Hello,

We build self-service terminals and guide machines and sell them by catalogue to bank branches, hotels and public service halls. We want to add a wheeled reception robot in human form: a uniformed receptionist with a hat, a touch screen on the chest and two arms that gesture. It greets visitors, takes their question and leads them to a counter. We expect to sell 100 a year at a middle price. Looks sell it, but we cannot recover the cost of injection moulds at that number, and our two assemblers work with hand tools.

It works indoors on dry, hard floors, for 8 hours on a charge. It should lead people at 0.6 m/s or more, take 1:12 access ramps and cross door sills 10 mm high. With its arms down it must stand within 620 x 620 mm and be no taller than 1.7 m. Two people must be able to lift it into a van, so 70 kg at most.

The screen should measure at least 12 inches, with its middle no higher than 1.2 m, for wheelchair users. Each hand should hold up a leaflet pack of 0.2 kg. The arms must open in welcome and point the way.

Visitors will touch it. It has to stand a 50 N sideways push on the head, 1.4 m up, a 100 N downward lean on the screen and a 50 N tug on a hand. It must stop when it touches a leg, have an emergency stop for staff, and leave no gap at the neck or elbows that nips a child's finger.

It charges at our existing 24 V wall dock. The dock's two contacts lie 106 mm above the floor and 60 mm apart, with an infrared beacon midway between them. One person should be able to change the battery without taking the body apart.

Regards

The designer's answer:

**What the lobby asks of it**

A tall figure on a small footprint has to stay upright while visitors push it. The 50 N push 1.4 m up makes 70 N m, and that sets the base. At 60 kg the robot weighs 589 N. A 1:12 ramp pulls with 589 x 0.083 = 49 N. Eight hours at an estimated 75 W take 600 Wh, and a 24 V 30 Ah pack holds 720 Wh.

**Choices that fix the layout**

| Question | Chosen | Alternative and why it loses |
|---|---|---|
| Standing and driving | Two sprung drive wheels between four castors | Two wheels and one rear castor: to brake at 1.8 m/s² the centre of mass must lie 65 mm behind the axle. There the edge of the support is only 0.10 m away toward each rear corner, and a push that way tips it at 59 N m. |
| Wheel mounting | Each wheel on its own swing arm | Rigid wheels: at the foot of a 1:12 ramp the floor falls 172 x 220 / 392 / 12 = 8.0 mm below them, and they spin. |
| Body structure | One steel column, with shells hung on it | Load-bearing shells: at the narrowest place a 2.5 mm ABS tube of 88 mm radius has a tenth of the column's bending stiffness. |
| Outer shells | Vacuum-formed ABS | Injection moulds are ruled out; hand laminate takes labour on every shell. |
| Shoulder | Fore-and-aft joint plus an outward one | Fore-and-aft only: the 342 mm wide screen overlaps each upper arm by some 15 mm, so the arm cannot rise past it or open in welcome. |

A flared skirt joins the wide base to a narrow figure. The column alone crosses the 24 mm gap between base and skirt, so one lidar there sees all round except for a 24° shadow behind it.

**Keeping the tyres loaded**

Each spring (2 mm wire, 25 mm outside, 10 coils) has a rate of 1.304 N/mm. It is pressed from 112 to 67.5 mm and gives 58 N. With levers of 180 and 105 mm that puts 99 N on the tyre, and wheel and arm add about 28 N. The wheel moves 10.2 mm down and 7.6 mm up.

The arm's pivot lies ahead of the axle, 49 mm above the floor, so driving adds load to the tyre and braking removes a little. At a friction of 0.6 the tyres push about 210 N forward and brake with 120 N, which stops 60 kg from 0.7 m/s in 0.12 m.

**Standing up to a push**

The castors stand as far out as they can swivel inside the base. In the worst case they trail inward. Just before it tips, the near castors then carry 462 N at 0.125 m from the middle, and the near tyre 127 N at 0.19 m: 58 + 24 = 82 N m. The springs let the robot lean about 1.8° first, which costs some 6 N m. That leaves about 76 against 70. That is too little: wheels, castors and base must move out 30 mm a side, to 76 + 589 x 0.03 = 94 N m. The skirt's hem must follow, or the wider base blocks the view of its drop sensors. How the wheel wells, cover lugs, sensor tabs and cables move with them has still to be worked out.

The column is a 63.5 mm square tube with a 4 mm wall. The same push bends it at the foot with 60 N m, about 3.6 MPa. Its size comes from the cables inside and from stiffness.

**Joints against their loads**

An arm is estimated at 0.55 kg above the elbow, 0.3 kg in the forearm and 0.15 kg in the hand, with 0.2 kg held.

| Axis | Needs, N m | Rated / peak, N m |
|---|---|---|
| Drive wheel, ramp / sill | 1.7 / 7.4 | 5 / 10 |
| Shoulder, arm level | 3.0 | 6 / 12 |
| Arm spread at 45° | 2.1 to 2.3 | 2 / 4.5 |
| Elbow, forearm level | 1.0 | 2 / 4.5 |
| Head nod at 15° | 0.4 | 2 / 4.5 |

The arm also rolls about its length, the wrist turns, and four fingers curl together.

At the shoulder, a hard tug must end on a stop, not on gear teeth. The shoulder shaft runs in two 20 x 32 x 7 bearings and is keyed to the servo. A sideways tug turns the spread servo back until a 6 mm pin in the arm link lands in the shoulder yoke. The link's 7 x 25 mm spine then sees 50 N x 0.387 m / 204 mm³ = 95 MPa.

The neck turns on two 25 x 37 x 7 bearings. The head push loads each with 50 x 219 / 11 = 1.0 kN.

**Fingers, legs and the stop**

The top of the neck is a bowl of 65 mm radius about the nod axis, so the gap under the head stays 1.5 mm at every angle. A rounded knuckle on the forearm runs under a hood at the elbow.

The bumper tray floats on four rubber mounts. Six switches sense it, and it lands on the chassis plate after 2.5 mm. There are two latching stop buttons, one on the upper back and one on the front of the hips. Either opens two relays in series and shorts the wheel motors, which brakes them without power.

**Materials and making at 100 a year**

| Pieces | Material | Process and what it asks |
|---|---|---|
| Chassis plate, deck, shoulder beam | mild steel S235, 9.53, 7.94 and 6.35 mm | Laser cut; thick enough to tap |
| Column | mild steel S235 | Sawn tube; foot and cap welded on |
| Ring plates | aluminium 5052-H32, 2.28 mm | Laser cut and bent; inside radius of one gauge |
| Swing arms, bearing housings, arm links | aluminium 6061-T6 | Milled as plain prisms in two or three set-ups |
| Shafts | aluminium 7075-T6 | Turned |
| Spring guides | free-cutting steel 11SMnPb30 | Turned |
| Base, skirt, body, hat crown | ABS, 2.5 and 3 mm | Vacuum formed; draft, and halves where the body narrows |
| Face, rear head, hat brim and band | ABS | Filament printed, sanded and painted |
| Arm shells, hands, yokes, ears, saddles | PA12 | Powder printed; undercuts and bosses are free |
| Lenses, screen bezel | acrylic | Laser cut, flat |
| Finger gears | brass C360 | Turned and hobbed, module 0.8 |

Bought parts are the 140 mm hub-motor wheels, 50 mm castors, servos, bearings, battery, computers, 14 inch display, cameras, lidar, ultrasonic sensors and converters.

**Cables**

Power, Ethernet and the rear stop button's line run up inside the column, through 25 mm ports. The front button's line leaves by the lower port and climbs through an air way of the knee plate. Arm and head leads pass through the hollow shafts, with slack for the full travel. Sockets of different rails take different plugs.

**Building and servicing it**

Wheels, boards and lidar go on the chassis plate, then the deck and the bumper tray. The column follows, and the ring plates and skirt slide down it. Shoulders and neck are pressed together on the bench. So the assemblers need a press and a hot iron for the inserts besides their hand tools, and the column must come welded. The body halves close round the column, and arms, screen, head and hat come next. Last come the battery and base covers.

To change the battery, one person takes off the rear base cover and a strap with two screws, and slides the pack out backward. The floor-drop sensors are the awkward item: the screen and the chest, waist and hip shells must come off so that the skirt can slide up.

**Check against the brief**

| Target | Verdict |
|---|---|
| 620 x 620 mm, 1.7 m | Met: 548 x 560 mm, 608 x 560 once widened, 1.52 m |
| 70 kg | Not shown: 60 kg is estimated, about 64 with the wider base and the brakes, too close to call before it is weighed. Handholds for two people have still to be drawn |
| 8 h | 720 / 75 = 9.6 h by calculation with a new pack, without the wheel brakes. Worn to 80 % it gives 7.7 h: missed, unless the pack is larger or replaced sooner. To stay open, both brakes together may take 720 / 8 - 75 = 15 W on average with a new pack; to be checked |
| 0.6 m/s | Met: 0.7 m/s |
| 1:12 ramp | Met by calculation: at the foot 8.0 mm of droop is needed and 10.2 available; at the crest 8.0 mm of rise is needed and 7.6 available, so one pair of castors lifts by less than 1 mm for a moment. Standing still on the ramp is missed for want of brakes |
| 10 mm sill | Forward, 12 mm is estimated, to be tested. At 64 kg, wheel springs of 11 coils would push with 200 N against 160 N on the front castors, which takes them up only 9 mm. With 10 coils it is 210 N against 147, for about 11 mm. The tyres rise only 7.6 mm, so on the sill one pair of castors lifts by some 5 mm; this rocking is to be tested too. Backward missed: under 4 mm, so it turns and takes every sill forward |
| Screen 12 inches, middle at 1.2 m | Met: 14 inches, 1.09 m |
| 0.2 kg in each hand | Met for gestures; missed for a long hold with the arm spread 45°, which exceeds the servo's rating: the controller must still be set to keep such holds within 25°. With the forearm bent and rolled outward, that takes (3.0 - 1.0) x 0.42 + 1.0 x 0.77 = 1.6 N m. The fingers' grip is to be tested |
| Welcome and pointing | Met: 45° outward, 110° forward |
| 50 N on the head | Missed until the base is widened, as 76 N m against 70 rests on estimated weights; the nylon head frame is to be tested |
| 100 N on the screen | To be tested: beside the column's opening a 3 mm steel bracket might see 11 N m / 56 mm³ = 200 MPa, close to its yield of 235, so it is 4 mm thick (11 N m / 97 mm³ = 113 MPa). The formed housing is thin round its four screws, so a 1.9 mm steel plate inside it backs them |
| 50 N on a hand | Link holds: 95 MPa against a yield of some 275. Missed at the shoulder yoke's 3 x 10 x 4 bearing: a backward tug puts 50 N x 0.39 m / 36 mm = 540 N on it, against a static rating of about 200, so it must be larger. A sideways tug puts 50 N x 0.21 m / 36 mm = 290 N on the same bearing at the elbow, which must be larger too, and 50 N x 0.264 m / 9 mm = 1.5 kN on the roll servo's output, which needs a second bearing beside it. The nylon yokes, and the small screw that holds the shoulder's stop collar against a backward tug, are to be tested |
| Stop on touch, no nipping | To be tested. From 0.7 m/s it would shove a leg 0.12 m, so its sensors first slow it to 0.05 m/s: 120 mm x (0.05 / 0.7)² = 0.6 mm, and 5 mm more if it takes 0.1 s to react |
| Emergency stop | Missed on a ramp until the wheels have brakes. Within reach from both sides: from the front one would have to reach round to the button on the back, so a second one sits on the front of the hips, 0.71 m up. How far it rolls with shorted motors, and how fast raised arms sink without power, is to be tested |
| Dock | Met in height and spacing: contacts 106 mm high, 60 mm apart, receiver between. The bumper stands about 5 mm farther out, so the dock's contacts must project by more than that; to be tested. Charging isn't shown: the pack fills at 29.4 V, so the buyer must be asked what the dock gives. At a plain 24 V the robot needs a step-up charger |
| Battery change | Not shown: the pack is within one person's reach, but the rear cover's leads have neither slack nor a plug near it, and need one or the other before it can be set aside |
| Middle price | Not costed: parts and labour must be priced before release |

One open hazard comes ahead of the trade-offs. There is no holding brake, so the robot creeps if it is stopped on a ramp. Each wheel needs a spring-applied brake for well over 1.7 N m, with a hand release; its make and its place beside the hub have still to be worked out. Independent springs keep both tyres gripping but allow the 1.8° lean. Only the controller makes the arm spread 20° before it rises; no lock does. The servos limit their current but have no slip clutch. The shoulder needs 3.0 N m and its limit must be set to 5, not 12, or a stray arm could hurt a hand at the screen. Docking needs a level floor.

The model lacks the wider base, the wheel brakes, the stronger arm bearings, the handholds and the slack or plugs for the rear cover's leads. All of these hold up its release, and so do the slowing before a touch, the shoulder's limit and the limit on spread holds until they are set in the controller.

design.py (build123d, millimetres) builds the pieces and their assembly, and ends with product, the parts list, where each made piece names the folder of its shop programs. Its other words: bodies: what moves as one, the first standing still; joins: how the copies of a body hold; joints: a tree, each at 0 in the pose drawn; stops: copies that meet at the end of a range; couples: gears, screws, belts and cables; rolls: how it runs on the floor; springs: their two ends; cables: drawn only; order: each copy with the way it comes from, and how far; show: about six seconds of the product at work; along: threaded on before the wire is fixed; yearly: how many are made in a year; spec: the ratings, loads, sizes and flows of such a product; drives: what moves each axis; tools: tool points with their payload. Part 1 of 5:

FILE: design.py
"""Wheeled reception robot with a hat, a chest screen and two gesturing arms. Its left side is +x."""

import functools
import math

from build123d import *


# ---------------------------------------------------------------- stock and fits
CHASSIS, DECK, PLATE, BRACKET, SHEET, THIN, ALLOY = 9.53, 7.94, 6.35, 4, 3.04, 1.9, 2.28  # plate and sheet gauges
BASE_WALL, SHELL_WALL, HEAD_WALL, ARM_WALL = 3, 2.5, 2.2, 2
SEAM, BOND, LAP, LEAN = 0.3, 0.15, 10, 0.055  # half a seam, bond line, lap of two shells, draft of a formed half
SKIRT_PLAY = 0.8  # the skirt's formed wall may come out this much thicker under the hip shells
PRIMER, FILM = 0.03, 0.1  # a shell's coat where it is covered, and where it shows
PITCH = {2.5: 0.45, 3: 0.5, 4: 0.7, 5: 0.8, 6: 1, 8: 1.25, 12: 1.75}
CLEAR = {2.2: 2.6, 2.5: 2.9, 2.9: 3.4, 3: 3.4, 4: 4.5, 5: 5.5, 6: 6.6, 8: 9}
PILOT = {2.2: 1.7, 2.9: 2.3}  # for thread-forming screws
LIP, RING_LAND, SLIP, TIGHT = 3, 3.5, 0.02, 0.02  # on the diameter: behind a bearing, on one of its rings, round a shaft, round a pressed pin
HEAD_ROOM, CLINCH_HOLE = 6.2, 5.4  # for an M3 head, for an M4 self-clinching nut
BEARING = {"623": (3, 10, 4), "6800": (10, 19, 5), "6804": (20, 32, 7), "6805": (25, 37, 7)}

# ---------------------------------------------------------------- skin
# Rows: z, half width, depth to the front, depth to the back, fullness (2 is an ellipse), narrowing toward the back, middle in x. Depths
TRAY = ((32, 234, 234, 270, 3, 0.22), (35, 243, 245, 281, 3, 0.22), (43, 250, 254, 290, 3, 0.22), (56, 254, 258.5, 294.5, 3, 0.22), (85, 257.5, 262, 298, 3, 0.22))
COVER = ((78, 250.5, 255, 291, 3, 0.22), (140, 246, 251, 279, 3, 0.22), (190, 237, 241, 250, 3, 0.22), (200, 233, 237, 240, 3, 0.22), (204, 225, 228, 229, 3, 0.22))
GOWN = (  # the skirt's outside, and the inside of the shells that lap over it
    (228, 219, 223, 223, 3, 0.22), (275, 203, 203, 203, 2.85, 0.18), (313, 184, 179, 179, 2.7, 0.13), (350, 163, 155, 155, 2.5, 0.08),
    (395, 138, 130, 130, 2.4, 0.03), (441, 116, 110, 110, 2.3), (488, 101, 96, 96, 2.3), (535, 92.5, 88, 88, 2.3), (590, 90.5, 85.5, 85.5, 2.3),
    (625, 98, 88, 88, 2.3), (675, 108.5, 92, 92, 2.3), (770, 126.5, 99, 99, 2.4), (840, 135, 99, 99, 2.4), (880, 125, 92, 92, 2.4),
    (925, 109, 82, 82, 2.4), (1000, 108, 81, 81, 2.4))
CHEST = (
    (915, 116, 89, 89, 2.4), (960, 117, 91, 91, 2.4), (1000, 125, 94, 94, 2.5), (1050, 140, 96, 96, 2.7), (1100, 150, 93, 93, 2.9), (1140, 151, 85, 85, 3),
    (1168, 147, 72, 72, 3), (1186, 128, 59, 59, 2.8), (1195, 88, 50, 50, 2.4), (1202, 52, 44, 44, 2.1), (1214, 40, 40, 40, 2.1), (1230, 40, 40, 40, 2.1))
HEAD = (
    (1250, 42, 64, 64, 3), (1258, 47.5, 70, 68, 2.6), (1272, 58, 77, 74, 2.3), (1296, 76, 86, 85, 2.3),
    (1320, 90, 91, 95, 2.3), (1350, 97, 94, 101, 2.4), (1385, 98, 95, 102, 2.4), (1425, 94, 92, 95, 2.1))
UPPER_ARM = (  # its inner side is drawn in, so that the armpit stays open by more than a finger
    (960, 37, 35, 35, 2.3, 0, 193), (990, 38.5, 37, 37, 2.4, 0, 194.5), (1030, 39, 39, 39, 2.5, 0, 198.5), (1095, 37.5, 41, 41, 2.8, 0, 205.5), (1130, 38, 40, 40, 2.8, 0, 202),
    (1156, 35, 33, 33, 2.6, 0, 193), (1171, 26, 22, 22, 2.3, 0, 186), (1178, 8, 6, 6, 2, 0, 184))
CUFF = ((948, 35, 34, 34, 2.1), (966, 38, 36, 36, 2.3), (982, 39, 37, 37, 2.3))
FOREARM = ((-159, 20.5, 20.5, 20.5, 2), (-101, 26, 24, 26, 2.2), (-45, 29, 24, 29, 2.5), (-22, 28.5, 22.8, 28, 2.7), (0, 26, 22, 24.5, 3))  # from the elbow
PALM = (
    (-86, 25, 5, 5, 3, 0, -8), (-82, 27.5, 8.5, 8.5, 3.2, 0, -8), (-75, 29.5, 10.5, 10.5, 3.2, 0, -7.5), (-60, 32, 12, 12, 3, 0, -5),
    (-45, 31, 13, 13, 2.8, 0, -4), (-25, 26, 14, 14, 2.4, 0, -2), (-10, 20.5, 17, 17, 2.1), (-1, 20, 20, 20, 2))  # from the wrist

# Edges seen from the front, from the middle outward: x, z, radius of the corner
V_LOW, V_HIGH = ((0, 478, 28), (60, 549, 60), (150, 592, 0)), ((0, 508, 30), (58, 568, 60), (150, 607, 0))
BAND_LOW, BAND_HIGH = ((54, 805, 12), (170, 856, 0)), ((46, 896, 12), (84, 915, 12), (170, 915, 0))
CHEST_LOW, CHEST_HIGH = ((47, 932, 12), (170, 1000, 0)), ((42, 946, 12), (170, 1022, 0))
SKIRT_TOP, WAIST_TOP, COLLAR_Z = 588, 982, 1212
SENSOR_Z, SPEAKER_SLOT = 507, (861, 74, 5)  # presence sensor; z, length, height
BACK_VENTS = [(x, z) for x in (-45, 45) for z in (1020, 1032, 1044, 1056)]
SCREEN_WINDOW = (1052, 122, 130)  # z, width, height
STOP_Z, FRONT_STOP_Z, STOP_HOLE = 1140, 710, 22.5  # IEC 60947-5-1 panel hole
SONAR_X, SONAR_Z, SONAR_PITCH, SONAR_D, SONAR_HOLE, SONAR_CAN = (-179, 0, 179), 130, 31, 22, 21.5, 16
LIDAR_Y, LIDAR_Z, LIDAR_D = -182, 186, 78

# ---------------------------------------------------------------- chassis
WHEEL_D, WHEEL_W, TRACK, AXLE_D = 140, 45, 380, 15
CHASSIS_Z = 65
CHASSIS_TOP, DECK_TOP, DECK_X = CHASSIS_Z + CHASSIS, COVER[-1][0] - BASE_WALL, 208
TRAY_FLOOR = TRAY[0][0] + BASE_WALL
SWING_X, SWING_W, SWING_TOP, SWING_TAIL, SWING_EYE, SWING_HUB = 140, 22, 35.5, 23.5, 11, 18  # inner face, width; top and tail over the axle; round the pivot and the axle
PIVOT_Y, PIVOT_UP, SPRING_Y = -105, -21, 75  # the pivot lies low, so that braking takes little load off the wheel
BLOCK_W, CHEEK_W, BLOCK_HALF, PIVOT_D, PIVOT_L, BUSH_D, BUSH_L, BUSH_FLANGE = 26, 14, 24, 10, 50, 12, 25, 2
BUSH_FLOAT = 0.3  # at each end of the bush, with the bolt tight on its shoulder
PIVOT_SEAT = PIVOT_L - BUSH_L - 2 * BUSH_FLOAT - CHEEK_W
SWING_RANGE = [-5.5, 4.2]  # the wheels reach this far down at the foot of a ramp, and rise this far over a sill
GUIDE_STOP, GUIDE_SEAT, GUIDE_HOLE, POST_THREAD, GUIDE_THREAD = 45, 98.5, 19, 14, 10
CONTACT = [(6, 14), (4.5, 16), (10, 19.3), (24, 25.3)]  # thread, relief, shoulder and head of a dock contact
CONTACT_PIN, CONTACT_PIN_L, CONTACT_PIN_SEAT, CONTACT_PIN_AT, TERMINAL_END = 3, 6, 3.2, (0, -8.5), (16, 0, 1.7)
CONTACT_STACK = {"washer": 1.6, "nut": 5.2, "terminal": 0.8, "spring washer": 0.5, "lock nut": 5.2}  # from the shoulder inward
# Each drive wheel follows the floor on its own spring, and the four castors hold the robot upright.
# The springs put 130 N on each tyre, and 180 N under full drive. At a friction of 0.6 the tyres push 210 N forward, which takes the castors up a 12 mm sill, and brake with 120 N.
# Sills are taken forward; it backs only into its dock, on a level floor.
SPRING_D, SPRING_WIRE, SPRING_COILS, SPRING_FREE = 25, 2, 10, 112
SPRING_FITTED = CHASSIS_TOP + GUIDE_SEAT - WHEEL_D / 2 - SWING_TOP
CASTOR_D, CASTOR_TRAIL, CASTOR_ROOM = 50, 14, 43
BATTERY, BATTERY_Y, BATTERY_PAD, PAD_SQUEEZED, STRAP_W, TRAY_RIM = (250, 136, 98), 150, 3, 2, 100, 22
POWER_BOARD_Y, COMPUTER_Y, DRIVER_Y, CHASSIS_BOARD_AT = -172, -65, -78, (-172, -166)
COMPUTER, DRIVER, CONVERTER, RELAY, BUMPER_SWITCH = (126, 100, 42), (126, 97, 31), (58, 74, 32), (50, 35, 31), (28, 16, 10)
DOCK_Z, PANEL_Z, PLUNGER = 106, 142, 14
BUMPER_TURNS, BUMPER_TRAVEL, BUMPER_STOP_R = (-90, -30, 210, 90, 28, 152), 2.5, 60  # degrees round the tray: three switches in front, three behind
CHASSIS_CORNERS = (-72, -56, -40, -18, 18, 45, 60, 75)  # degrees round the tray
LUG_Y, LUG_Z, LUG_SEAT, LUG_SCREW_Y, LUG_SCREWS = (-40, 52), 164, 6, (10, 30), [(3, 174), (8.5, 174)]  # the last: degrees behind the seam, z
STRIP_Z, STRIP_TURN, STRIP_SCREWS = (596, 812), 12, [(7, 615), (7, 790)]
BOARD, STANDOFF = 1.6, 8
POWER_BOARD, HUB_BOARD, LIGHT_BOARD = (150, 90), (76, 90), (24, 68)
POWER_PLUGS = {"battery": (-44, -27), "computers": (-8, -33), "wheels": (57, -29), "servos": (38, -32), "switch": (-22, 37),
               "socket": (-58, 33), "dock": (-40, 33), "stop": (0, 32), "brakes": (14, 32), "control": (38, 32)}
HUB_PLUGS = {"supply": (0, -36), "converter": (0, -6), "bus": (-29, 22), "left arm": (29, 5), "right arm": (-29, 5),
             "left shoulder": (29, -23), "right shoulder": (-29, -23), "neck": (0, 29)}
NUT_SEAT = {"switch": 3.8, "socket": 3.6, "stop": 3.65, "front stop": 2.95}  # where a nut's corners meet the inside of a curved wall
LIGHT_PLUG, PLUG_PEG = 20, (5.3, -5.6)  # the last: the locating peg of a Mega-Fit socket


def corners(x, y, about=(0, 0)):
    return [(about[0] + i * x, about[1] + j * y) for j in (-1, 1) for i in (1, -1)]


def pair(x, y=0):
    return [(x, y), (-x, y)]


def shifted(points, x, y):
    return [(u + x, v + y) for u, v in points]


CASTORS, TRAY_MOUNTS = [*pair(165, -186), *pair(114, 206)], [*pair(88, -135), *pair(180, 100)]  # the castors stand as far out as they can swivel, on a long wheelbase
POSTS, FOOT_SCREWS = corners(108, 64), corners(45, 45)
CASTOR_HOLES, UNIT_HOLES, LIDAR_HOLES, LIDAR_FEET = corners(20, 20), corners(70, 28), corners(22, 20), corners(99, 22)
STRAP_SCREWS, PIVOT_SCREWS = corners(20, BATTERY[1] / 2 + 19), pair(16)
RELAYS, RELAY_HOLES, SWITCH_HOLES, CHASSIS_PORT = pair(68, 28), pair(32), pair(10, -PLUNGER - BUMPER_SWITCH[1] / 2), (-122, -150)
POWER_HOLES, CHASSIS_BOARD_HOLES, HUB_HOLES, LIGHT_HOLES = [*corners(70, 40), (-22, 28), (5, -37)], corners(30, 20), corners(20, 40), [(0, 29), (0, -29)]

# ---------------------------------------------------------------- column and chest frame
COLUMN, COLUMN_WALL, COLUMN_Z, BEAM_TOP = 63.5, 4, DECK_TOP + PLATE, 1105
COLUMN_TOP = BEAM_TOP - 2 * PLATE
RING_Z = {"Hem": 236, "Knee": 452, "Waist": 820}
TAB_W, TAB_H, TAB_SHIFT, TAB_SCREWS, TAB_WAY, RING_PLAY = 32, 25, -8, pair(9, 17), {"Hem": 1, "Knee": -1, "Waist": -1}, 2
CABLE_PORTS, PORT_D, BEAM_PORT_D, SADDLE_HOLE = (290, 905), 25, 20, 3.5
SADDLE_H, SADDLE_DEPTH = 18, 22
DROP_AIMS, DROP_TILT, DROP_INSET = [(-52, -70), (232, 250), (50, 60), (130, 120)], 54, 46  # degrees round the hem and heading of each; from the plumb line; inside the hem
DROP_TAB, DROP_RISE, DROP_HOLES, DROP_SENSOR = (22, 34), 13, pair(11), (32, 16, 12)
CONVERTER_AT, CONVERTER_HOLES = {"Chassis": (0, 20), "Waist": (80, 0)}, [(0, 25), (0, -25)]
SPEAKERS, SPEAKER_HOLES = pair(24, -57), pair(12)
CAP_SCREWS, SCREEN_BRACKET_SCREWS = corners(20, 20), [*pair(42, -39), *pair(42, 12)]
MAIN_BOARD_Z, MAIN_BOARD_HOLES, BOARD_PLATE_SCREWS, HUB_Z = 1015, corners(62, 44), [(0, 35), (0, -35)], 990

# ---------------------------------------------------------------- screen
SCREEN_TILT, SCREEN_AT = 21, (0, -137, 1087)
PICTURE = (310, 175)  # 14 inch, 16:9
SCREEN_OUTLINE = ((171, -100, 9), (171, 122, 22), (84, 125, 12), (70, 135, 12))  # x, up the face, radius
BEZEL, GASKET, SCREEN_DEPTH, CAMERA_V, MIC_V = 3, 1, 25, 123, 105
PANEL, DISPLAY_SCREWS = (PICTURE[0] + 14, PICTURE[1] + 13), corners(148, 45, (0, -25))  # a driver reaches these between chest and arm
HUMP_V, HUMP_DEPTH, HUMP_SIZE = -20, 76, 104
VESA = corners(37.5, 37.5, (0, HUMP_V))  # VESA 75
MIC_HOLES = [(x, MIC_V) for x in (-52.5, -17.5, 17.5, 52.5)]

# ---------------------------------------------------------------- arms
SHOULDER_Z, ARM_X, ELBOW_Z, WRIST_DROP, KNUCKLE_DROP = 1135, 193, 912, 159, 76
ROLL_POSE, ELBOW_POSE = {1: 15, -1: 40}, 10
CUFF_DIP, CUFF_DIP_R, BALL_R, NOTCH_X, NOTCH_DROP, NOTCH_R = 964, 58, 37, 186, 40, 6
PALM_HOLLOW, PALM_HOLLOW_R = (-7, -10.5, -47), 50  # its deepest point
FINGERS = {"Little finger": (44, (-29,)), "Finger": (62, (-15, 13)), "Middle finger": (72, (-1,))}  # length, places across the palm
FINGER_W, FINGER_HUB = 10, 6.5
# Insides of the arms
SERVO = (11, 34, 25, 33)  # from the axis to each end, width, height
HORN, HORN_HOLES, SERVO_FACE_HOLES, SERVO_SIDE_HOLES = 3, corners(5, 5), corners(4, 9, (24, 0)), corners(5, 8, (24, -16.5))
YOKE_GAP, YOKE_LEG, YOKE_EYE, YOKE_BACK, HORN_SLEEVE, KNUCKLE_ARC = SERVO[3] / 2 + HORN, 4.5, 11, 31, 4, {-1: 80, 1: 88}
BIG_SERVO_X, BIG_SERVO_MIDDLE, BIG_SERVO, BIG_SERVO_PILOT, BRACKET_W = 77, 19, (78, 43, 50), 24, 10
SHAFT_SOCKET, CABLE_BORE, SHAFT_PORT, SHAFT_NECK, ARM_HOLE = 12, 12, 11, 22.5, 25
KEY_W, KEYWAY, DOG = 4, 7.8, 2.5  # DIN 6885 key of a 12 mm shaft; ISO 4028 M4 dog point
BIG_SERVO_HOLES, BIG_SERVO_FEET = corners(32, 15, (BIG_SERVO_MIDDLE, 0)), [(BIG_SERVO_X + BRACKET_W / 2, BIG_SERVO_MIDDLE + y) for y in (-22, 22)]
SHAFT_X, HOUSING_X, HOUSING_L, HOUSING_W, FLANGE_X = 82, 115, 24, 50, 164
SHAFT_PORT_X, FLANGE_D, FLANGE_PILOT, FLANGE_CIRCLE, BALL_FLOOR = 97.5, 45, 20, 33, 6
FLANGE_HOLES = [*pair(FLANGE_CIRCLE / 2), (0, FLANGE_CIRCLE / 2), (0, -FLANGE_CIRCLE / 2)]
HOUSING_FEET, RETAINER_SCREWS = corners(6, 17, (HOUSING_X + HOUSING_L / 2, 0)), pair(20.5, -7)
SPACER = {"6804": 7, "6805": 4}
STOP_PIN, STOP_R, STOP_ARC, STOP_TURN = {"6804": 4, "6805": 3}, {"6804": 19.5, "6805": 22}, {"6804": 140, "6805": 100}, 45
COLLAR_L, COLLAR_NOSE, COLLAR_SCREW_TURN = 12, 4, Rot(0, 0, 90)
SERVO_RIBS = ((-15.5, -13), (-35, -32.5))
LINK_W, LINK_SPINE, LINK_FOOT, LINK_EYE, LINK_SCREWS, LINK_HEADS = 25, 7, 31, 7.5, [(-24, 7.5), (-24, -7.5)], (7.5, 4.5)  # the last: counterbore and its depth
ARM_SCREWS = [(186, 1028), (186, 1076), (220, 1140)]
SPREAD_PIN, SPREAD_PIN_L, SPREAD_PIN_R, SPREAD_STOP = 6, 50, 45, 46  # the pin meets the shoulder ball a degree past the range
ROLL_SLEEVE_L, ROLL_FLANGE, ROLL_FLANGE_D = 7, 1, 7
ROLL_BLOCK, ROLL_HOLE, YOKE_WEB, CUFF_SCREWS, ARM_CABLE_R = 10.5, 3.1, (947, 960), [(-21, 0), (25.5, 0)], 24
FOREARM_SCREWS, MOTOR_DROP, MOTOR_HOLES, WRIST_BEARING_DROP = [(0, -42), (0, -57), *pair(11.5, 20 - WRIST_DROP)], WRIST_DROP - 38, pair(7.5), WRIST_DROP - 10
WRIST_SHAFT_TOP, WRIST_SCREW_DROP, WRIST_SOCKET, CROSS_SCREW_DROP, PALM_SCREWS = MOTOR_DROP + 6, MOTOR_DROP + 10, 9, 17, [(-11, -15), (-22, -54)]
PLUG_WAY, WRIST_RANGE, WRIST_SLOT_R = 8, 45, 14.75
ROLL_RANGE, OVERRUN = 45, 5  # the stops of roll, wrist and head pitch lie this far past each end of the range
STOP_LUG_ARC, STOP_PLAY, ROLL_LUG_FOOT, WRIST_GROOVE_W, WRIST_GROOVE_TOP = 14, 0.5, 20, 6.5, 5.5
PALM_LEAD = ((0, 13.5, -1), (12, 6, -17), (15, 3, -45))  # it starts under the middle of the forearm's slot
GEAR_MODULE, GEAR_TEETH, GEAR_W, GEAR_X, GEAR_BACKLASH = 0.8, 18, 3, -8, 0.1  # coarse teeth, which stay in mesh in a sintered palm
GEAR_CENTRES, MICRO_SERVO, MICRO_X = GEAR_MODULE * GEAR_TEETH, (6, 17, 12, 25), -5.5

# ---------------------------------------------------------------- neck and head
PITCH_Z, CHIN_Z, HEAD_TOP = 1280, HEAD[0][0], HEAD[-1][0]
NECK_R, NECK_Z, BOWL_R, BOWL_HALF, BOWL_CORNER, BOWL_GAP = 34.5, (1198, 1290), 65, 37, 30, 1.5
EYE_X, EYE_Z, EYE, PUPIL, PUPIL_DROP, EYE_SEAT, EYE_PAD = 43, 1361, (23, 32), (13.5, 21), 7, 6, 13
EYE_SOCKET = ((-3, -0.5, 0), (3, 5, 2.5))  # height over the skin, flare, rise
EAR_Z, EAR_R, EAR_X, EAR_H, EAR_RING = 1371, 42, 86, 25, (29, 22)
MOUTH_Z, NOSE_Z, LENS, THIN_LENS = 1291, 1318, 3, 2
HAT_SEAT, HAT_TOP, CROWN_R, HAT_BAND, HAT_CAMERA_Z = HEAD_TOP + 5, 1520, (85, 77), (1440, 1468), 1454
BRIM_FLAT, BRIM_CURLED = ((92, 2.4), (104, 2.8), (115, 5), (126, 9)), ((92, 2.4), (106, 2.8), (108, 20), (112, 41))  # radius, height
# Insides of the neck
BRIDGE_TOP, BRIDGE_SPAN, BRIDGE_FEET, NECK_SCREWS, NECK_HOUSING = 1172, 42, corners(15, 55), corners(20, 20), 21
YAW_PLATE_SCREWS, YAW_HEADS = pair(19), 6
SPINDLE_Z, SPINDLE_TOP, SPINDLE_PORT_Z, SLEEVE_SCREW_Z = BEAM_TOP + SHEET + SERVO[3] + HORN, 1208, 1154, 1204
SPINDLE_BORE, SPINDLE_FLOOR, SPINDLE_FLANGE = 19.5, 4, 49
SHIM, BRIM_BAR = 0.5, 4
PITCH_RANGE, PITCH_BRACKET_W, HEEL_W, HEEL_Z = 15, SERVO[2] + 1, 10, (-25, 18)
PITCH_FEET, HEAD_SCREWS, JAW_SCREWS = corners(6, 16), corners(15, 18), pair(68, 1302)
SLEEVE_SCREW_TURN, HAT_SCREW_TURNS = 135, (75, 105)

UP, DOWN, LEFT, RIGHT, FRONT, BACK = (0, 0, 1), (0, 0, -1), (1, 0, 0), (-1, 0, 0), (0, -1, 0), (0, 1, 0)
ON, UNDER = (Align.CENTER, Align.CENTER, Align.MIN), (Align.CENTER, Align.CENTER, Align.MAX)
CUT, KEEP = Mode.SUBTRACT, Mode.INTERSECT
SIDES = (1, -1)


# ================================================================ sculpted surfaces
@functools.cache
def fairing(rows):
    """The run between rows along the outline, and slopes that never overshoot them."""
    rows = [(*row, 0, 0)[:7] for row in rows]
    steps = [math.hypot(b[0] - a[0], max(abs(v - u) for u, v in zip(a[1:4], b[1:4]))) for a, b in zip(rows, rows[1:])]
    rates = [[(v - u) / h for u, v in zip(a, b)] for a, b, h in zip(rows, rows[1:], steps)]
    return rows, steps, [rates[0], *([2 * p * q / (p + q) if p * q > 0 else 0 for p, q in zip(a, b)] for a, b in zip(rates, rates[1:])), rates[-1]]


def row_at(rows, run):
    (rows, steps, slopes), k = fairing(rows), 0
    while k < len(steps) - 1 and run > steps[k]:
        run, k = run - steps[k], k + 1
    t, h = run / steps[k], steps[k]
    return [(1 + 2 * t) * (1 - t) ** 2 * a + t * (1 - t) ** 2 * h * p + t * t * (3 - 2 * t) * b + t * t * (t - 1) * h * q
            for a, b, p, q in zip(rows[k], rows[k + 1], slopes[k], slopes[k + 1])]


def root(rising, low, high):
    for _ in range(36):
        middle = (low + high) / 2
        low, high = (middle, high) if rising(middle) < 0 else (low, middle)
    return low


def run_at(rows, z):
    return root(lambda run: row_at(rows, run)[0] - z, 0, sum(fairing(rows)[1]))


def skin_point(rows, run, turn):
    """A point of the skin, turn radians round from +x. Skins that are formed in halves lean in from their seams."""
    z, half, front, back, n, narrowing, middle = row_at(rows, run)
    c, s = math.cos(turn), math.sin(turn)
    r = (abs(c) ** n + abs(s) ** n) ** (-1 / n)
    y = (back if s > 0 else front) * r * s
    lean = LEAN * (1 - narrowing / GOWN[0][5]) ** 4 if rows in (GOWN, CHEST) else 0
    return Vector(middle + (half * (1 - narrowing * r * s) - lean * abs(y)) * r * c, y, z)


def skin_frame(rows, run, turn, offset=0):
    """The point that stands offset outside the skin, the outward normal and the way up the skin there."""
    point = skin_point(rows, run, turn)
    up = (skin_point(rows, run + 0.01, turn) - point).normalized()
    normal = (skin_point(rows, run, turn + 0.0001) - point).cross(up).normalized()
    return point + normal * offset, normal, up


def round_skin(rows, turn, z, offset=0):
    """A place on a skin, turn degrees round from +x, with its z outward and its y upward."""
    point, normal, _ = skin_frame(rows, run_at(rows, z), math.radians(turn), offset)
    return Location(Plane(point, x_dir=Vector(UP).cross(normal), z_dir=normal))


def on_skin(rows, side, x, z, offset=0):
    """Such a place on the front (side -1) or the back (1)."""
    run = run_at(rows, z)
    return round_skin(rows, math.degrees(side * root(lambda t: x - skin_point(rows, run, side * t).X, 0, math.pi)), z, offset)


def spline(points, closed=False):
    return Edge.make_spline(points, periodic=closed, parameters=list(range(len(points) + closed)))


def meridians(rows, side, offset, z0, z1):
    """Lines of points up one half of a skin, from seam to seam."""
    low, high = run_at(rows, z0), run_at(rows, z1)
    count, around = max(round((high - low) / 11), 5), 24
    lines = []
    for j in range(around + 1):
        turn = side * min(max(math.pi * j / around, 0.002), math.pi - 0.002)
        points = [skin_frame(rows, low + (high - low) * k / count, turn, offset)[0] for k in range(count + 1)]
        lines.append(points if 0 < j < around else [Vector(p.X, side * SEAM, p.Z) for p in points])
    return lines


@functools.cache
def panel(rows, side, inner, wall, z0, z1):
    """One half of a skin as a wall of even thickness, from the offset inner outward."""
    both = zip(meridians(rows, side, inner + wall, z0, z1), meridians(rows, side, inner, z0, z1))
    return Solid.make_loft([Wire([spline(a), Edge.make_line(a[-1], b[-1]), spline(b[::-1]), Edge.make_line(b[0], a[0])]) for a, b in both])


@functools.cache
def body(rows, wall=0, shut=None, top=None, count=24):
    """The solid inside a skin, or the room inside its wall; shut names the end that the wall closes."""
    sections, around, top = [], 64 if rows is GOWN else 32, top or rows[-1][0]
    for k in range(count + 1):
        run = run_at(rows, top) * {None: k / count, "top": 1 - (1 - k / count) ** 1.7, "bottom": (k / count) ** 1.3}[shut]
        frames = [skin_frame(rows, run, math.tau * (j + 4.5) / around, -wall) for j in range(around)]
        z = {0: rows[0][0] + wall * (shut == "bottom"), count: top - wall * (shut == "top")}.get(k, sum(f[0].Z for f in frames) / around)
        sections.append(Wire(spline([point + up * ((z - point.Z) / up.Z) for point, _, up in frames], closed=True)))
    return Solid.make_loft(sections)


@functools.cache
def hollow(rows, wall, shut=None, top=None, count=24, inset=0):
    """A skin as a closed ring of even wall, or a cup."""
    outer, inner = (body(rows, w, shut, top, count).faces() for w in (inset, inset + wall))
    faces = [f for f in (*outer, *inner) if f.geom_type != GeomType.PLANE]
    for end, a, b in zip(("bottom", "top"), *(f.filter_by(GeomType.PLANE).sort_by(Axis.Z) for f in (outer, inner))):
        faces += [a, b] if end == shut else [Face(a.outer_wire(), [b.outer_wire()])]
    return Solid(Shell(faces)).fix()


def plan(rows, z, inset, turns=(-72, -45, -18, 18, 45, 72)):
    """The outline of a plate that stands inset inside a skin: straight sides with rounded corners."""
    half = [skin_frame(rows, run_at(rows, z), math.radians(turn), -inset)[0] for turn in turns]
    return outline(both_sides([(round(p.X), round(p.Y), 40) for p in half]))


# ================================================================ sketches and holes
def outline(points):
    """A face through corners (x, y, radius)."""
    with BuildSketch() as sketch:
        with BuildLine():
            Polyline([p[:2] for p in points], close=True)
        make_face()
        for x, y, radius in points:
            if radius:
                fillet(sketch.vertices().sort_by_distance((x, y, 0))[0], radius)
    face = sketch.face()
    return face if face.normal_at().Z > 0 else -face


def both_sides(half):
    return [*((-x, y, r) for x, y, r in half[::-1] if x), *half]


def edge_line(half, rise=0):
    return [(x, z + rise, r) for x, z, r in both_sides(half)]


def level(z):
    return [(-300, z, 0), (300, z, 0)]


def trim(low, high):
    """Keeps what lies between two edge lines, seen from the front."""
    extrude(Plane.XZ.offset(-300) * outline([*low, *high[::-1]]), 600, mode=KEEP)


def folded(path, gauge):
    """The section of a sheet that lies to the left of a path, with inside radii of one gauge."""
    points = [Vector(p) for p in path]
    lefts = [Vector(UP).cross(b - a).normalized() for a, b in zip(points, points[1:])]
    near, far = [], []
    for point, a, b in zip(points, [lefts[0], *lefts], [*lefts, lefts[-1]]):
        turn = a.cross(b).Z
        other = point + (a + b) * (gauge / (1 + a.dot(b)))
        radii = (0, 0) if abs(turn) < 1e-6 else (2 * gauge, gauge) if turn > 0 else (gauge, 2 * gauge)
        near.append((point.X, point.Y, radii[0]))
        far.append((other.X, other.Y, radii[1]))
    return outline(near + far[::-1])


def hat_section(inside, height, foot, gauge):
    return folded([(-foot, 0), (-inside, 0), (-inside, height), (inside, height), (inside, 0), (foot, 0)], gauge)


def arc_slot(radius, middle, arc, width):
    with BuildSketch() as sketch:
        SlotArc(Edge.make_circle(radius, start_angle=middle - arc / 2, end_angle=middle + arc / 2), width)
    return sketch.face()


def d_section(d, flat):
    """A round with one flat, toward +y."""
    with BuildSketch() as sketch:
        Circle(d / 2)
        with Locations((0, d - flat)):
            Rectangle(d, d, mode=CUT)
    return sketch.face()


def facing(way, at, points=((0, 0),)):
    """Places on the face that looks along way and lies at that coordinate; points give the other two coordinates."""
    k = [abs(v) for v in way].index(1)
    return [Location(Plane((*p[:k], at, *p[k:]), z_dir=way)) for p in points]


def within(frames, places):
    return [frame * place for frame in frames for place in places]


def lifted(places, height):
    return within(places, [Pos(0, 0, height)])


def boss(d, height, places):
    with Locations(*places):
        Cylinder(d / 2, height, align=ON)


def drill(d, depth, places):
    with Locations(*places):
        Cylinder(d / 2, depth, align=UNDER, mode=CUT)


def pierce(holes):
    """Holes (diameter, places) through a shell, square to it."""
    for d, places in holes:
        drill(d, 14, lifted(places, 6))


def tap(d, depth, places):
    """Blind threads, with the tap drill's run-on and point."""
    core, deep = round(d - PITCH[d] + 0.001, 1), depth + 3 * PITCH[d]
    drill(d, depth, places)
    drill(core, deep, places)
    with Locations(*lifted(places, -deep)):
        Cone(0, core / 2, 0.3 * core, align=UNDER, mode=CUT)


def countersink(d, depth, places):
    """For ISO 10642 heads."""
    drill(CLEAR[d], depth, places)
    with Locations(*places):
        Cone(d / 2, 1.12 * d, 0.62 * d, align=UNDER, mode=CUT)


def turned(outside, bore=(), edge=0.5):
    """Revolves steps (diameter, up to z) from z = 0, less the steps of a bore, and breaks their outer corners."""
    def stairs(steps):
        return [(d / 2, z) for (d, top), low in zip(steps, [0, *(s[1] for s in steps)]) for z in (low, top)]
    points = [Vector(p) for p in stairs(outside) + stairs(bore or [(0, outside[-1][1])])[::-1]]
    broken = []
    for a, b, c in zip([points[-1], *points], points, [*points[1:], points[0]]):
        sharp = edge and b.X > 0 and (b - a).cross(c - b).Z > 0 and min((b - a).length, (c - b).length) > 2.5 * edge
        broken += [b + (a - b).normalized() * edge, b + (c - b).normalized() * edge] if sharp else [b]
    revolve(Plane.XZ * outline([(p.X, p.Y, 0) for p in broken]), Axis.Z)


def seat(d, depth, z, at=(0, 0)):
    """A bored seat from a top face, with its lead-in."""
    drill(d, depth, facing(UP, z, [at]))
    with Locations((*at, z)):
        Cone(d / 2, d / 2 + 0.4, 0.4, align=UNDER, mode=CUT)


def block(x, y, z, mode=Mode.ADD):
    """A box between two coordinates on each axis."""
    with Locations((sum(x) / 2, sum(y) / 2, sum(z) / 2)):
        Box(*(abs(b - a) for a, b in (x, y, z)), mode=mode)


def span(size):
    return (-size / 2, size / 2)


# ================================================================ places
def inside_tray(z, gap):
    """Level places under the chassis plate, with y outward, that gap short of the tray's wall at height z."""
    frames = [skin_frame(TRAY, run_at(TRAY, z), math.radians(turn), -BASE_WALL - gap) for turn in BUMPER_TURNS]
    return [Pos(point.X, point.Y, CHASSIS_Z) * Rot(0, 0, round(math.degrees(math.atan2(-normal.X, normal.Y)))) for point, normal, _ in frames]


SCREEN = Pos(SCREEN_AT) * Rot(90 - SCREEN_TILT, 0, 0)
SONARS = [*(on_skin(COVER, -1, x, SONAR_Z) for x in SONAR_X), on_skin(COVER, 1, 0, PANEL_Z)]
SONAR_CANS = within(SONARS, facing(UP, 0, pair(SONAR_PITCH / 2)))
DOCK_CONTACTS, DOCK_RECEIVER = [on_skin(COVER, 1, x, DOCK_Z) for x in (30, -30)], on_skin(COVER, 1, 0, DOCK_Z)
MAIN_SWITCH, CHARGE_SOCKET = on_skin(COVER, 1, 70, PANEL_Z), on_skin(COVER, 1, -70, PANEL_Z)
BUMPER_SWITCHES, BUMPER_STOPS = inside_tray(CHASSIS_Z - BUMPER_SWITCH[2] / 2, 0.8), inside_tray(CHASSIS_Z, BUMPER_TRAVEL)
CONTACT_PINS = within(DOCK_CONTACTS, facing(UP, 0, [CONTACT_PIN_AT]))
DROP_TABS = [Pos(skin_point(GOWN, 0, math.radians(turn)) - (0, 0, GOWN[0][0])) * Rot(0, 0, heading) * Pos(-DROP_INSET, 0, 0) for turn, heading in DROP_AIMS]
DROP_SEATS = within(DROP_TABS, [Rot(0, -DROP_TILT, 0) * Pos(DROP_RISE, 0, 0) * Rot(0, 0, 90)])
SKIRT_INSIDE = -SHELL_WALL - SKIRT_PLAY
STOP_BUTTON = on_skin(CHEST, 1, 0, STOP_Z, FILM)
FRONT_STOP = on_skin(GOWN, -1, 0, FRONT_STOP_Z, BOND + SHELL_WALL + FILM)
PRESENCE_SENSOR = on_skin(GOWN, -1, 0, SENSOR_Z, BOND + SHELL_WALL)
EYES, MOUTH = [on_skin(HEAD, -1, s * EYE_X, EYE_Z) for s in SIDES], on_skin(HEAD, -1, 0, MOUTH_Z)
EARS = [Location(Plane((s * EAR_X, 0, EAR_Z), x_dir=(0, s, 0), z_dir=(s, 0, 0))) for s in SIDES]
BOTH_WAYS = [Rot(0, 0, 0), Rot(0, 0, 180)]
# Saddles carry the shells: skin, offset of their face, underside, from x, to x, x of the screws
SADDLES = {
    "Hem": (GOWN, SKIRT_INSIDE, RING_Z["Hem"] + ALLOY, -75, 75, (-60, 60)),
    "Knee": (GOWN, SKIRT_INSIDE, RING_Z["Knee"] + ALLOY, -45, 45, (-34, 34)),
    "Waist": (GOWN, SHELL_WALL + 2 * BOND, RING_Z["Waist"] + ALLOY, -45, 45, (-34, 34)),
    "Left chest": (CHEST, -SHELL_WALL, BEAM_TOP - PLATE - SADDLE_H, 68, 116, (78, 110)),
    "Right chest": (CHEST, -SHELL_WALL, BEAM_TOP - PLATE - SADDLE_H, -116, -68, (-110, -78))}
SCREWED = [*((name, 1) for name in SADDLES), ("Left chest", -1), ("Right chest", -1)]  # at the back, and in front behind the screen


def shell_screws(name, offset, side=1):
    rows, _, z, _, _, xs = SADDLES[name]
    return [on_skin(rows, side, -side * x, z + SADDLE_H / 2 + 1, offset) for x in xs]


def seam_screws(rows, offset):
    """On both sides, just behind the seam of the base cover or the hips"""
    return [round_skin(rows, 90 - s * (90 - turn), z, offset) for s in SIDES for turn, z in (LUG_SCREWS if rows is COVER else STRIP_SCREWS)]


def lug_screws(out):
    return [place for s in SIDES for place in facing((s, 0, 0), s * (DECK_X + out), [(y, DECK_TOP - DECK / 2) for y in LUG_SCREW_Y])]


def saddle_feet(name, sides=(-1,)):
    """Where a saddle is screwed to its plate, in plan."""
    rows, face, z, _, _, (a, b) = SADDLES[name]
    points = [on_skin(rows, side, -side * x, z + SADDLE_H / 2, face - SADDLE_DEPTH / 2).position for side in sides for x in (0.8 * a + 0.2 * b, 0.2 * a + 0.8 * b)]
    return [(round(p.X), round(p.Y)) for p in points]


def crown_radius(z):
    return CROWN_R[0] + (CROWN_R[1] - CROWN_R[0]) * (z - HAT_SEAT) / (HAT_TOP - HAT_SEAT)


def on_crown(turn, offset=0):
    lean = math.degrees(math.atan2(CROWN_R[0] - CROWN_R[1], HAT_TOP - HAT_SEAT))
    return Rot(0, 0, turn) * Pos(crown_radius(HAT_CAMERA_Z), 0, HAT_CAMERA_Z) * Rot(0, 90 - lean, 0) * Pos(0, 0, offset)


def across(x, y, z, turn=0):
    """A place on each side of the robot, with z outward and y upward, turned toward the front."""
    return [Location(Plane((s * x, y, z), x_dir=(0, s, 0), z_dir=(s, 0, 0))) * Rot(0, 0, s * turn) for s in SIDES]


UPPER_ARMS = [turn * Pos(ARM_X, 0, 0) for turn in BOTH_WAYS]
ROLLS = [Pos(s * ARM_X, 0, 0) * Rot(0, 0, -s * ROLL_POSE[s]) for s in SIDES]
ELBOWS = [roll * Pos(0, 0, ELBOW_Z) * Rot(-ELBOW_POSE, 0, 0) for roll in ROLLS]
WRISTS = lifted(ELBOWS, -WRIST_DROP)
HINGE_SERVO = Location(Plane((SERVO[3] / 2, 0, 0), x_dir=DOWN, z_dir=LEFT))  # a servo that hangs under a hinge along x
SPREADS = [Pos(s * ARM_X, 0, SHOULDER_Z) * Rot(0, 0, 90 * s) for s in SIDES]  # hinges that lift the arms sideways, with y toward the chest
HEAD_HINGE = Pos(0, 0, PITCH_Z)


def in_hands(x, drop):
    """A place in each hand, with z toward the thumb."""
    return [wrist * place for wrist, place in zip(WRISTS, across(x, 0, -drop))]


# ================================================================ formed shells
def tray_openings():
    """Wheels and castors reach the floor through these"""
    with BuildSketch() as sketch:
        with Locations(*pair(TRACK / 2)):
            RectangleRounded(WHEEL_W + 9, WHEEL_D, 8)
        with Locations(*CASTORS):
            Circle(CASTOR_ROOM)
    return sketch.sketch


def tray_holes():
    return [(CLEAR[4], facing(DOWN, TRAY[0][0], TRAY_MOUNTS))]


def make_bumper_tray():
    """It floats on four rubber mounts. A push from any side opens one of six switches; then the wall lands on the chassis plate, with a third of the plunger's travel left.
    Lidar and ultrasonic sensors slow the robot to a creep before it touches anything that they see."""
    with BuildPart() as tray:
        add(hollow(TRAY, BASE_WALL, "bottom"))
        extrude(tray_openings(), CHASSIS_Z, mode=CUT)
        pierce(tray_holes())
    return tray.part


def cover_openings():
    """The lidar's hole runs back to the column's, so that the front half slides off."""
    with BuildSketch() as sketch:
        half = LIDAR_D / 2 + 2
        add(outline(both_sides([(half, LIDAR_Y, 0), (half, -63, 6), (63, -63, 11), (63, 63, 11)])))
        with Locations((0, LIDAR_Y)):
            Circle(half)
    return sketch.sketch


def cover_holes(side):
    rear = [(CONTACT[2][0] + 0.2, DOCK_CONTACTS), (CLEAR[CONTACT_PIN], CONTACT_PINS), (12.3, [DOCK_RECEIVER]), (19.5, [MAIN_SWITCH]), (16.5, [CHARGE_SOCKET]), (5, seam_screws(COVER, 0))]
    return [(SONAR_HOLE, [can for can in SONAR_CANS if can.position.Y * side > 0]), *rear * (side > 0)]


def cover_half(side):
    """Either half lifts out of the tray and slides off under the skirt. The seam lies behind the widest place"""
    with BuildPart() as cover:
        add(hollow(COVER, BASE_WALL, "top"))
        block(span(600), (SEAM * side, 300 * side), (0, 300), KEEP)
        extrude(Plane.XY.offset(DECK_TOP - 1) * cover_openings(), 6, dir=UP, mode=CUT)
        pierce(cover_holes(side))
    return cover.part


def make_base_cover():
    return cover_half(-1)


def make_rear_base_cover():
    return cover_half(1)


@functools.cache
def make_left_cover_lug():
    """Bonded into the front cover and screwed to the deck's edge; the rear cover is screwed to it."""
    with BuildPart() as lug:
        add(body(COVER, BASE_WALL + BOND, "top"))
        block((DECK_X, 300), LUG_Y, (LUG_Z, DECK_TOP - 0.3), KEEP)
        extrude(outline([(DECK_X, LUG_Y[0], 0), (DECK_X + 25, LUG_Y[0], 0), (DECK_X + 4, LUG_Y[1], 0), (DECK_X, LUG_Y[1], 0)]), DECK_TOP - DECK - 4, mode=CUT)
        extrude(outline([(DECK_X, LUG_Y[1] - 4, 0), (DECK_X + 2, LUG_Y[1], 0), (DECK_X, LUG_Y[1], 0)]), DECK_TOP, mode=CUT)  # lead-in
        for y in LUG_SCREW_Y:
            block((DECK_X + LUG_SEAT, 300), (y - 5, y + 5), (DECK_TOP - DECK - 1, DECK_TOP), CUT)
        drill(CLEAR[4], LUG_SEAT, lug_screws(LUG_SEAT)[:2])
        drill(5, 9, seam_screws(COVER, 1 - BASE_WALL)[:2])
    return lug.part


def make_right_cover_lug():
    return mirrored(make_left_cover_lug())


# Half shells and trims: skin, offset of the inside, wall, z from, z to, lower edge, upper edge
HALVES = {
    "v trim": (GOWN, BOND - SKIRT_PLAY, SHELL_WALL + SKIRT_PLAY, 470, 606, edge_line(V_LOW), edge_line(V_HIGH)),
    "hip": (GOWN, BOND, SHELL_WALL, 505, 862, edge_line(V_HIGH, 2 * SEAM), edge_line(BAND_LOW, LAP)),
    "waist band": (GOWN, SHELL_WALL + 2 * BOND, SHELL_WALL, 795, 925, edge_line(BAND_LOW), edge_line(BAND_HIGH)),
    "waist": (GOWN, BOND, SHELL_WALL, 876, WAIST_TOP + 8, edge_line(BAND_HIGH, -LAP), level(WAIST_TOP)),
    "chest": (CHEST, -SHELL_WALL, SHELL_WALL, 922, COLLAR_Z + 8, edge_line(CHEST_LOW), level(COLLAR_Z)),
    "chest trim": (CHEST, BOND + PRIMER, SHELL_WALL, 916, 1012, edge_line(CHEST_LOW), edge_line(CHEST_HIGH))}


def half_shell(name, side=-1):
    rows, inner, wall, z0, z1, low, high = HALVES[name]
    add(panel(rows, side, inner, wall, z0, z1))
    trim(low, high)


def skirt_holes():
    return [(5, shell_screws("Hem", 0) + shell_screws("Knee", 0)), (14, within(BOTH_WAYS, [PRESENCE_SENSOR]))]


def make_skirt():
    with BuildPart() as skirt:
        add(hollow(GOWN, SHELL_WALL, top=SKIRT_TOP, inset=SKIRT_PLAY))
        pierce(skirt_holes())
    return skirt.part


def make_v_trim():
    with BuildPart() as strip:
        half_shell("v trim")
        pierce([(12.3, [PRESENCE_SENSOR])])
    return strip.part


def make_hip_shell():
    with BuildPart() as hip:
        half_shell("hip")
        pierce([(STOP_HOLE, [FRONT_STOP])])
    return hip.part


def hip_holes():
    return [(5, within(BOTH_WAYS[1:], seam_screws(GOWN, BOND + SHELL_WALL)))]


def make_rear_hip_shell():
    with BuildPart() as hip:
        half_shell("hip")
        pierce(hip_holes())
    return hip.part


def strip_section(z):
    a, b, c, d, e = (skin_point(GOWN, run_at(GOWN, z), math.radians(STRIP_TURN * k / 2)) for k in range(-2, 3))
    back = Vector(-SHELL_WALL, 0, 0)
    return Wire([spline([a, b, c]), spline([c, d, e]), *Wire.make_polygon([e, e + back, a + back, a], close=False).edges()])


def make_seam_strip():
    """A tongue that is bonded into each side of the front hip shell; the rear one is screwed to it."""
    low, high = STRIP_Z
    places = [round_skin(GOWN, s * turn, z) for s in SIDES for turn, z in STRIP_SCREWS]
    with BuildPart() as strip:
        add(Solid.make_loft([strip_section(low + (high - low) * k / 18) for k in range(19)]))
        boss(10, 7, lifted(places, -8.5))
        drill(5, 10, lifted(places, 1))
    return strip.part


def speaker_slot():
    with BuildSketch(Plane.XZ) as sketch:
        with Locations((0, SPEAKER_SLOT[0])):
            SlotOverall(*SPEAKER_SLOT[1:])
    return sketch.sketch


def make_front_waist_band():
    with BuildPart() as band:
        half_shell("waist band")
        extrude(speaker_slot(), 150, mode=CUT)
    return band.part


def band_holes():
    return [(5, shell_screws("Waist", 2 * (BOND + SHELL_WALL)))]


def make_rear_waist_band():
    with BuildPart() as band:
        half_shell("waist band", 1)
        pierce(band_holes())
    return band.part


def make_waist_shell():
    with BuildPart() as waist:
        half_shell("waist")
    return waist.part


def screen_window():
    with BuildSketch(Plane.XZ) as sketch:
        with Locations((0, SCREEN_WINDOW[0])):
            RectangleRounded(*SCREEN_WINDOW[1:], 8)
    return sketch.sketch


def back_vents():
    with BuildSketch(Plane.XZ) as sketch:
        with Locations(*BACK_VENTS):
            SlotOverall(50, 5)
    return sketch.sketch

def chest_holes(side):
    screwed = shell_screws("Left chest", 0, side) + shell_screws("Right chest", 0, side)
    return [(ARM_HOLE, across(151, 0, SHOULDER_Z)), *[(STOP_HOLE, [STOP_BUTTON])] * (side > 0), (5, screwed)]


def make_front_chest_shell():
    with BuildPart() as chest:
        half_shell("chest")
        extrude(screen_window(), 150, mode=CUT)
        pierce(chest_holes(-1))
    return chest.part


def make_rear_chest_shell():
    with BuildPart() as chest:
        half_shell("chest", 1)
        extrude(back_vents(), -150, mode=CUT)
        pierce(chest_holes(1))
    return chest.part


def make_chest_trim():
    with BuildPart() as strip:
        half_shell("chest trim")
    return strip.part


# ================================================================ screen
def screen_form(inset, run_on=0):
    """The screen housing's outside, or what lies inset within it. The bezel's face is z = 0."""
    draft, hump_draft = 4, 7
    with BuildPart() as form:
        with BuildSketch(Plane.XY.offset(run_on - BEZEL)):
            add(outline(both_sides(SCREEN_OUTLINE)))
            if inset:
                offset(amount=run_on * math.tan(math.radians(draft)) - inset)
        extrude(amount=BEZEL + inset - SCREEN_DEPTH - run_on, taper=draft)
        fillet(form.edges().group_by(Axis.Z)[0], 6 - inset)
        with BuildSketch(Plane.XY.offset(inset - HUMP_DEPTH)):
            with Locations((0, HUMP_V)):
                RectangleRounded(HUMP_SIZE - 2 * inset, HUMP_SIZE - 2 * inset, 12 - inset)
        flare = (HUMP_DEPTH - SCREEN_DEPTH) * math.tan(math.radians(hump_draft)) - inset
        with BuildSketch(Plane.XY.offset(inset - SCREEN_DEPTH)):
            with Locations((0, HUMP_V)):
                RectangleRounded(HUMP_SIZE + 2 * flare, HUMP_SIZE + 2 * flare, 12 + flare)
        loft(ruled=True)
        fillet(form.edges().group_by(Axis.Z)[0], 7 - inset)
    return form.part


def housing_holes():
    return [(CLEAR[4], facing(DOWN, -HUMP_DEPTH, VESA)), (PORT_D, facing(DOWN, -HUMP_DEPTH, [(0, HUMP_V)])), (3.8, facing(DOWN, -SCREEN_DEPTH, DISPLAY_SCREWS))]


def make_screen_housing():
    with BuildPart() as housing:
        add(screen_form(0, -BOND))
        add(screen_form(SHELL_WALL, 1), mode=CUT)
        pierce(housing_holes())
    return housing.part


def camera_windows(play):
    with BuildSketch() as sketch:
        with Locations((-37, CAMERA_V)):
            SlotOverall(40 + play, 10 + play)
        with Locations((25, CAMERA_V)):
            Circle(5.5 + play / 2)
    return sketch.sketch


def make_screen_bezel():
    with BuildPart() as bezel:
        with BuildSketch():
            add(outline(both_sides(SCREEN_OUTLINE)))
            RectangleRounded(PICTURE[0] + 0.8, PICTURE[1] + 0.8, 1.5, mode=CUT)
            add(camera_windows(0.6), mode=CUT)
            with Locations(*MIC_HOLES):
                Circle(1.1, mode=CUT)
        extrude(amount=BEZEL)
    return bezel.part


def make_display_gasket():  # foam tape
    with BuildPart() as gasket:
        with BuildSketch():
            RectangleRounded(*PANEL, 2)
            RectangleRounded(PICTURE[0] + 2, PICTURE[1] + 2, 2, mode=CUT)
        extrude(amount=GASKET)
    return gasket.part


# ================================================================ head and hat
def mouth_outline(play):
    return Pos(0, 24, 0) * arc_slot(24, 270, 70, 6 + play)


def neck_bowl(grown):
    """The top of the neck is round about the pitch axis, so that the gap under the head is the same at every nod."""
    with BuildPart() as bowl:
        section = outline(both_sides([(BOWL_HALF + grown, 0, 0), (BOWL_HALF + grown, BOWL_R + grown, BOWL_CORNER + grown)]))
        revolve(HEAD_HINGE * (Plane.XZ * section), Axis(HEAD_HINGE.position, LEFT))
    return bowl.part


def head_half(side):
    """Half of the head with its deck, its floor round the neck, ear holes and the lugs for the jaw screws."""
    with BuildPart() as lugs:
        block((-110, 110), (-110, 110), (HEAD_TOP - 3, HEAD_TOP + 1))
        block((-110, 110), (-110, 110), (CHIN_Z - 1, CHIN_Z + 3))
        for x, z in JAW_SCREWS:
            way = math.copysign(1, x)
            extrude(Plane.XZ.offset(-6) * outline([(x - 4 * way, z - 5, 0), (x + 30 * way, z - 5, 0), (x + 30 * way, z + 20, 0), (x - 4 * way, z + 4, 0)]), 18)
        if side < 0:
            with BuildSketch(*(Plane(place) for place in lifted(EYES, -EYE_PAD))):
                Ellipse(EYE[0] + 3, EYE[1] + 4)
            extrude(amount=EYE_PAD + 2)
        add(body(HEAD, HEAD_WALL / 2), mode=KEEP)
    add(hollow(HEAD, HEAD_WALL))
    add(lugs.part)
    block((-120, 120), (0, 130 * side), (1200, 1500), KEEP)
    add(neck_bowl(BOWL_GAP), mode=CUT)
    drill(2 * EAR_R + 2 * BOND, 34, lifted(EARS, 26))


def make_face_shell():
    with BuildPart() as face:
        head_half(-1)
        with BuildPart(mode=Mode.PRIVATE) as nose:
            for height, width, length, rise in ((-1.8, 9, 17, 7), (2, 6.5, 11, 3), (5, 3.5, 5, 0), (6, 1, 1.5, -0.5)):
                with BuildSketch(Plane(on_skin(HEAD, -1, 0, NOSE_Z) * Pos(0, rise, height))):
                    Ellipse(width, length)
            loft()
        add(nose.part)
        with BuildSketch(*(Plane(place) for place in lifted(EYES, -EYE_SEAT))):
            Ellipse(EYE[0] + 0.3, EYE[1] + 0.3)
        extrude(amount=EYE_SEAT + 2, mode=CUT)
        for eye in EYES:  # the sockets blend out toward the brows
            loft([eye * Pos(0, rise, height) * Face(Wire(Edge.make_ellipse(EYE[0] + flare, EYE[1] + flare + rise))) for height, flare, rise in EYE_SOCKET], ruled=True, mode=CUT)
        with BuildSketch(*(Plane(place) for place in EYES)):
            Ellipse(EYE[0] - 4, EYE[1] - 8)
        extrude(amount=-EYE_PAD - 1, mode=CUT)
        drill(PILOT[2.2], 7, within(EYES, facing(UP, 6 - EYE_PAD, LIGHT_HOLES)))
        extrude(MOUTH * mouth_outline(0.3), 8, both=True, mode=CUT)
        drill(PILOT[2.9], 10, facing(BACK, 0, JAW_SCREWS))
        drill(14, 4, facing(UP, HEAD_TOP, [(0, -45)]))  # lead of the hat camera
        drill(CLEAR[2.9], 4, facing(UP, HEAD_TOP, HEAD_SCREWS[:2]))
    return face.part


def make_rear_head_shell():
    with BuildPart() as shell:
        head_half(1)
        drill(CLEAR[2.9], 6, facing(FRONT, 0, JAW_SCREWS))
        drill(6.5, 70, facing(FRONT, 4, JAW_SCREWS))
        drill(CLEAR[2.9], 4, facing(UP, HEAD_TOP, HEAD_SCREWS[2:]))
    return shell.part


def make_eye_lens():
    with BuildPart() as lens:
        with BuildSketch():
            Ellipse(*EYE)
        extrude(amount=LENS)
    return lens.part


def make_pupil():
    with BuildPart() as pupil:
        with BuildSketch():
            Ellipse(*PUPIL)
        extrude(amount=THIN_LENS)
    return pupil.part


def make_mouth_lens():
    with BuildPart() as lens:
        extrude(mouth_outline(0), LENS, dir=UP)
    return lens.part
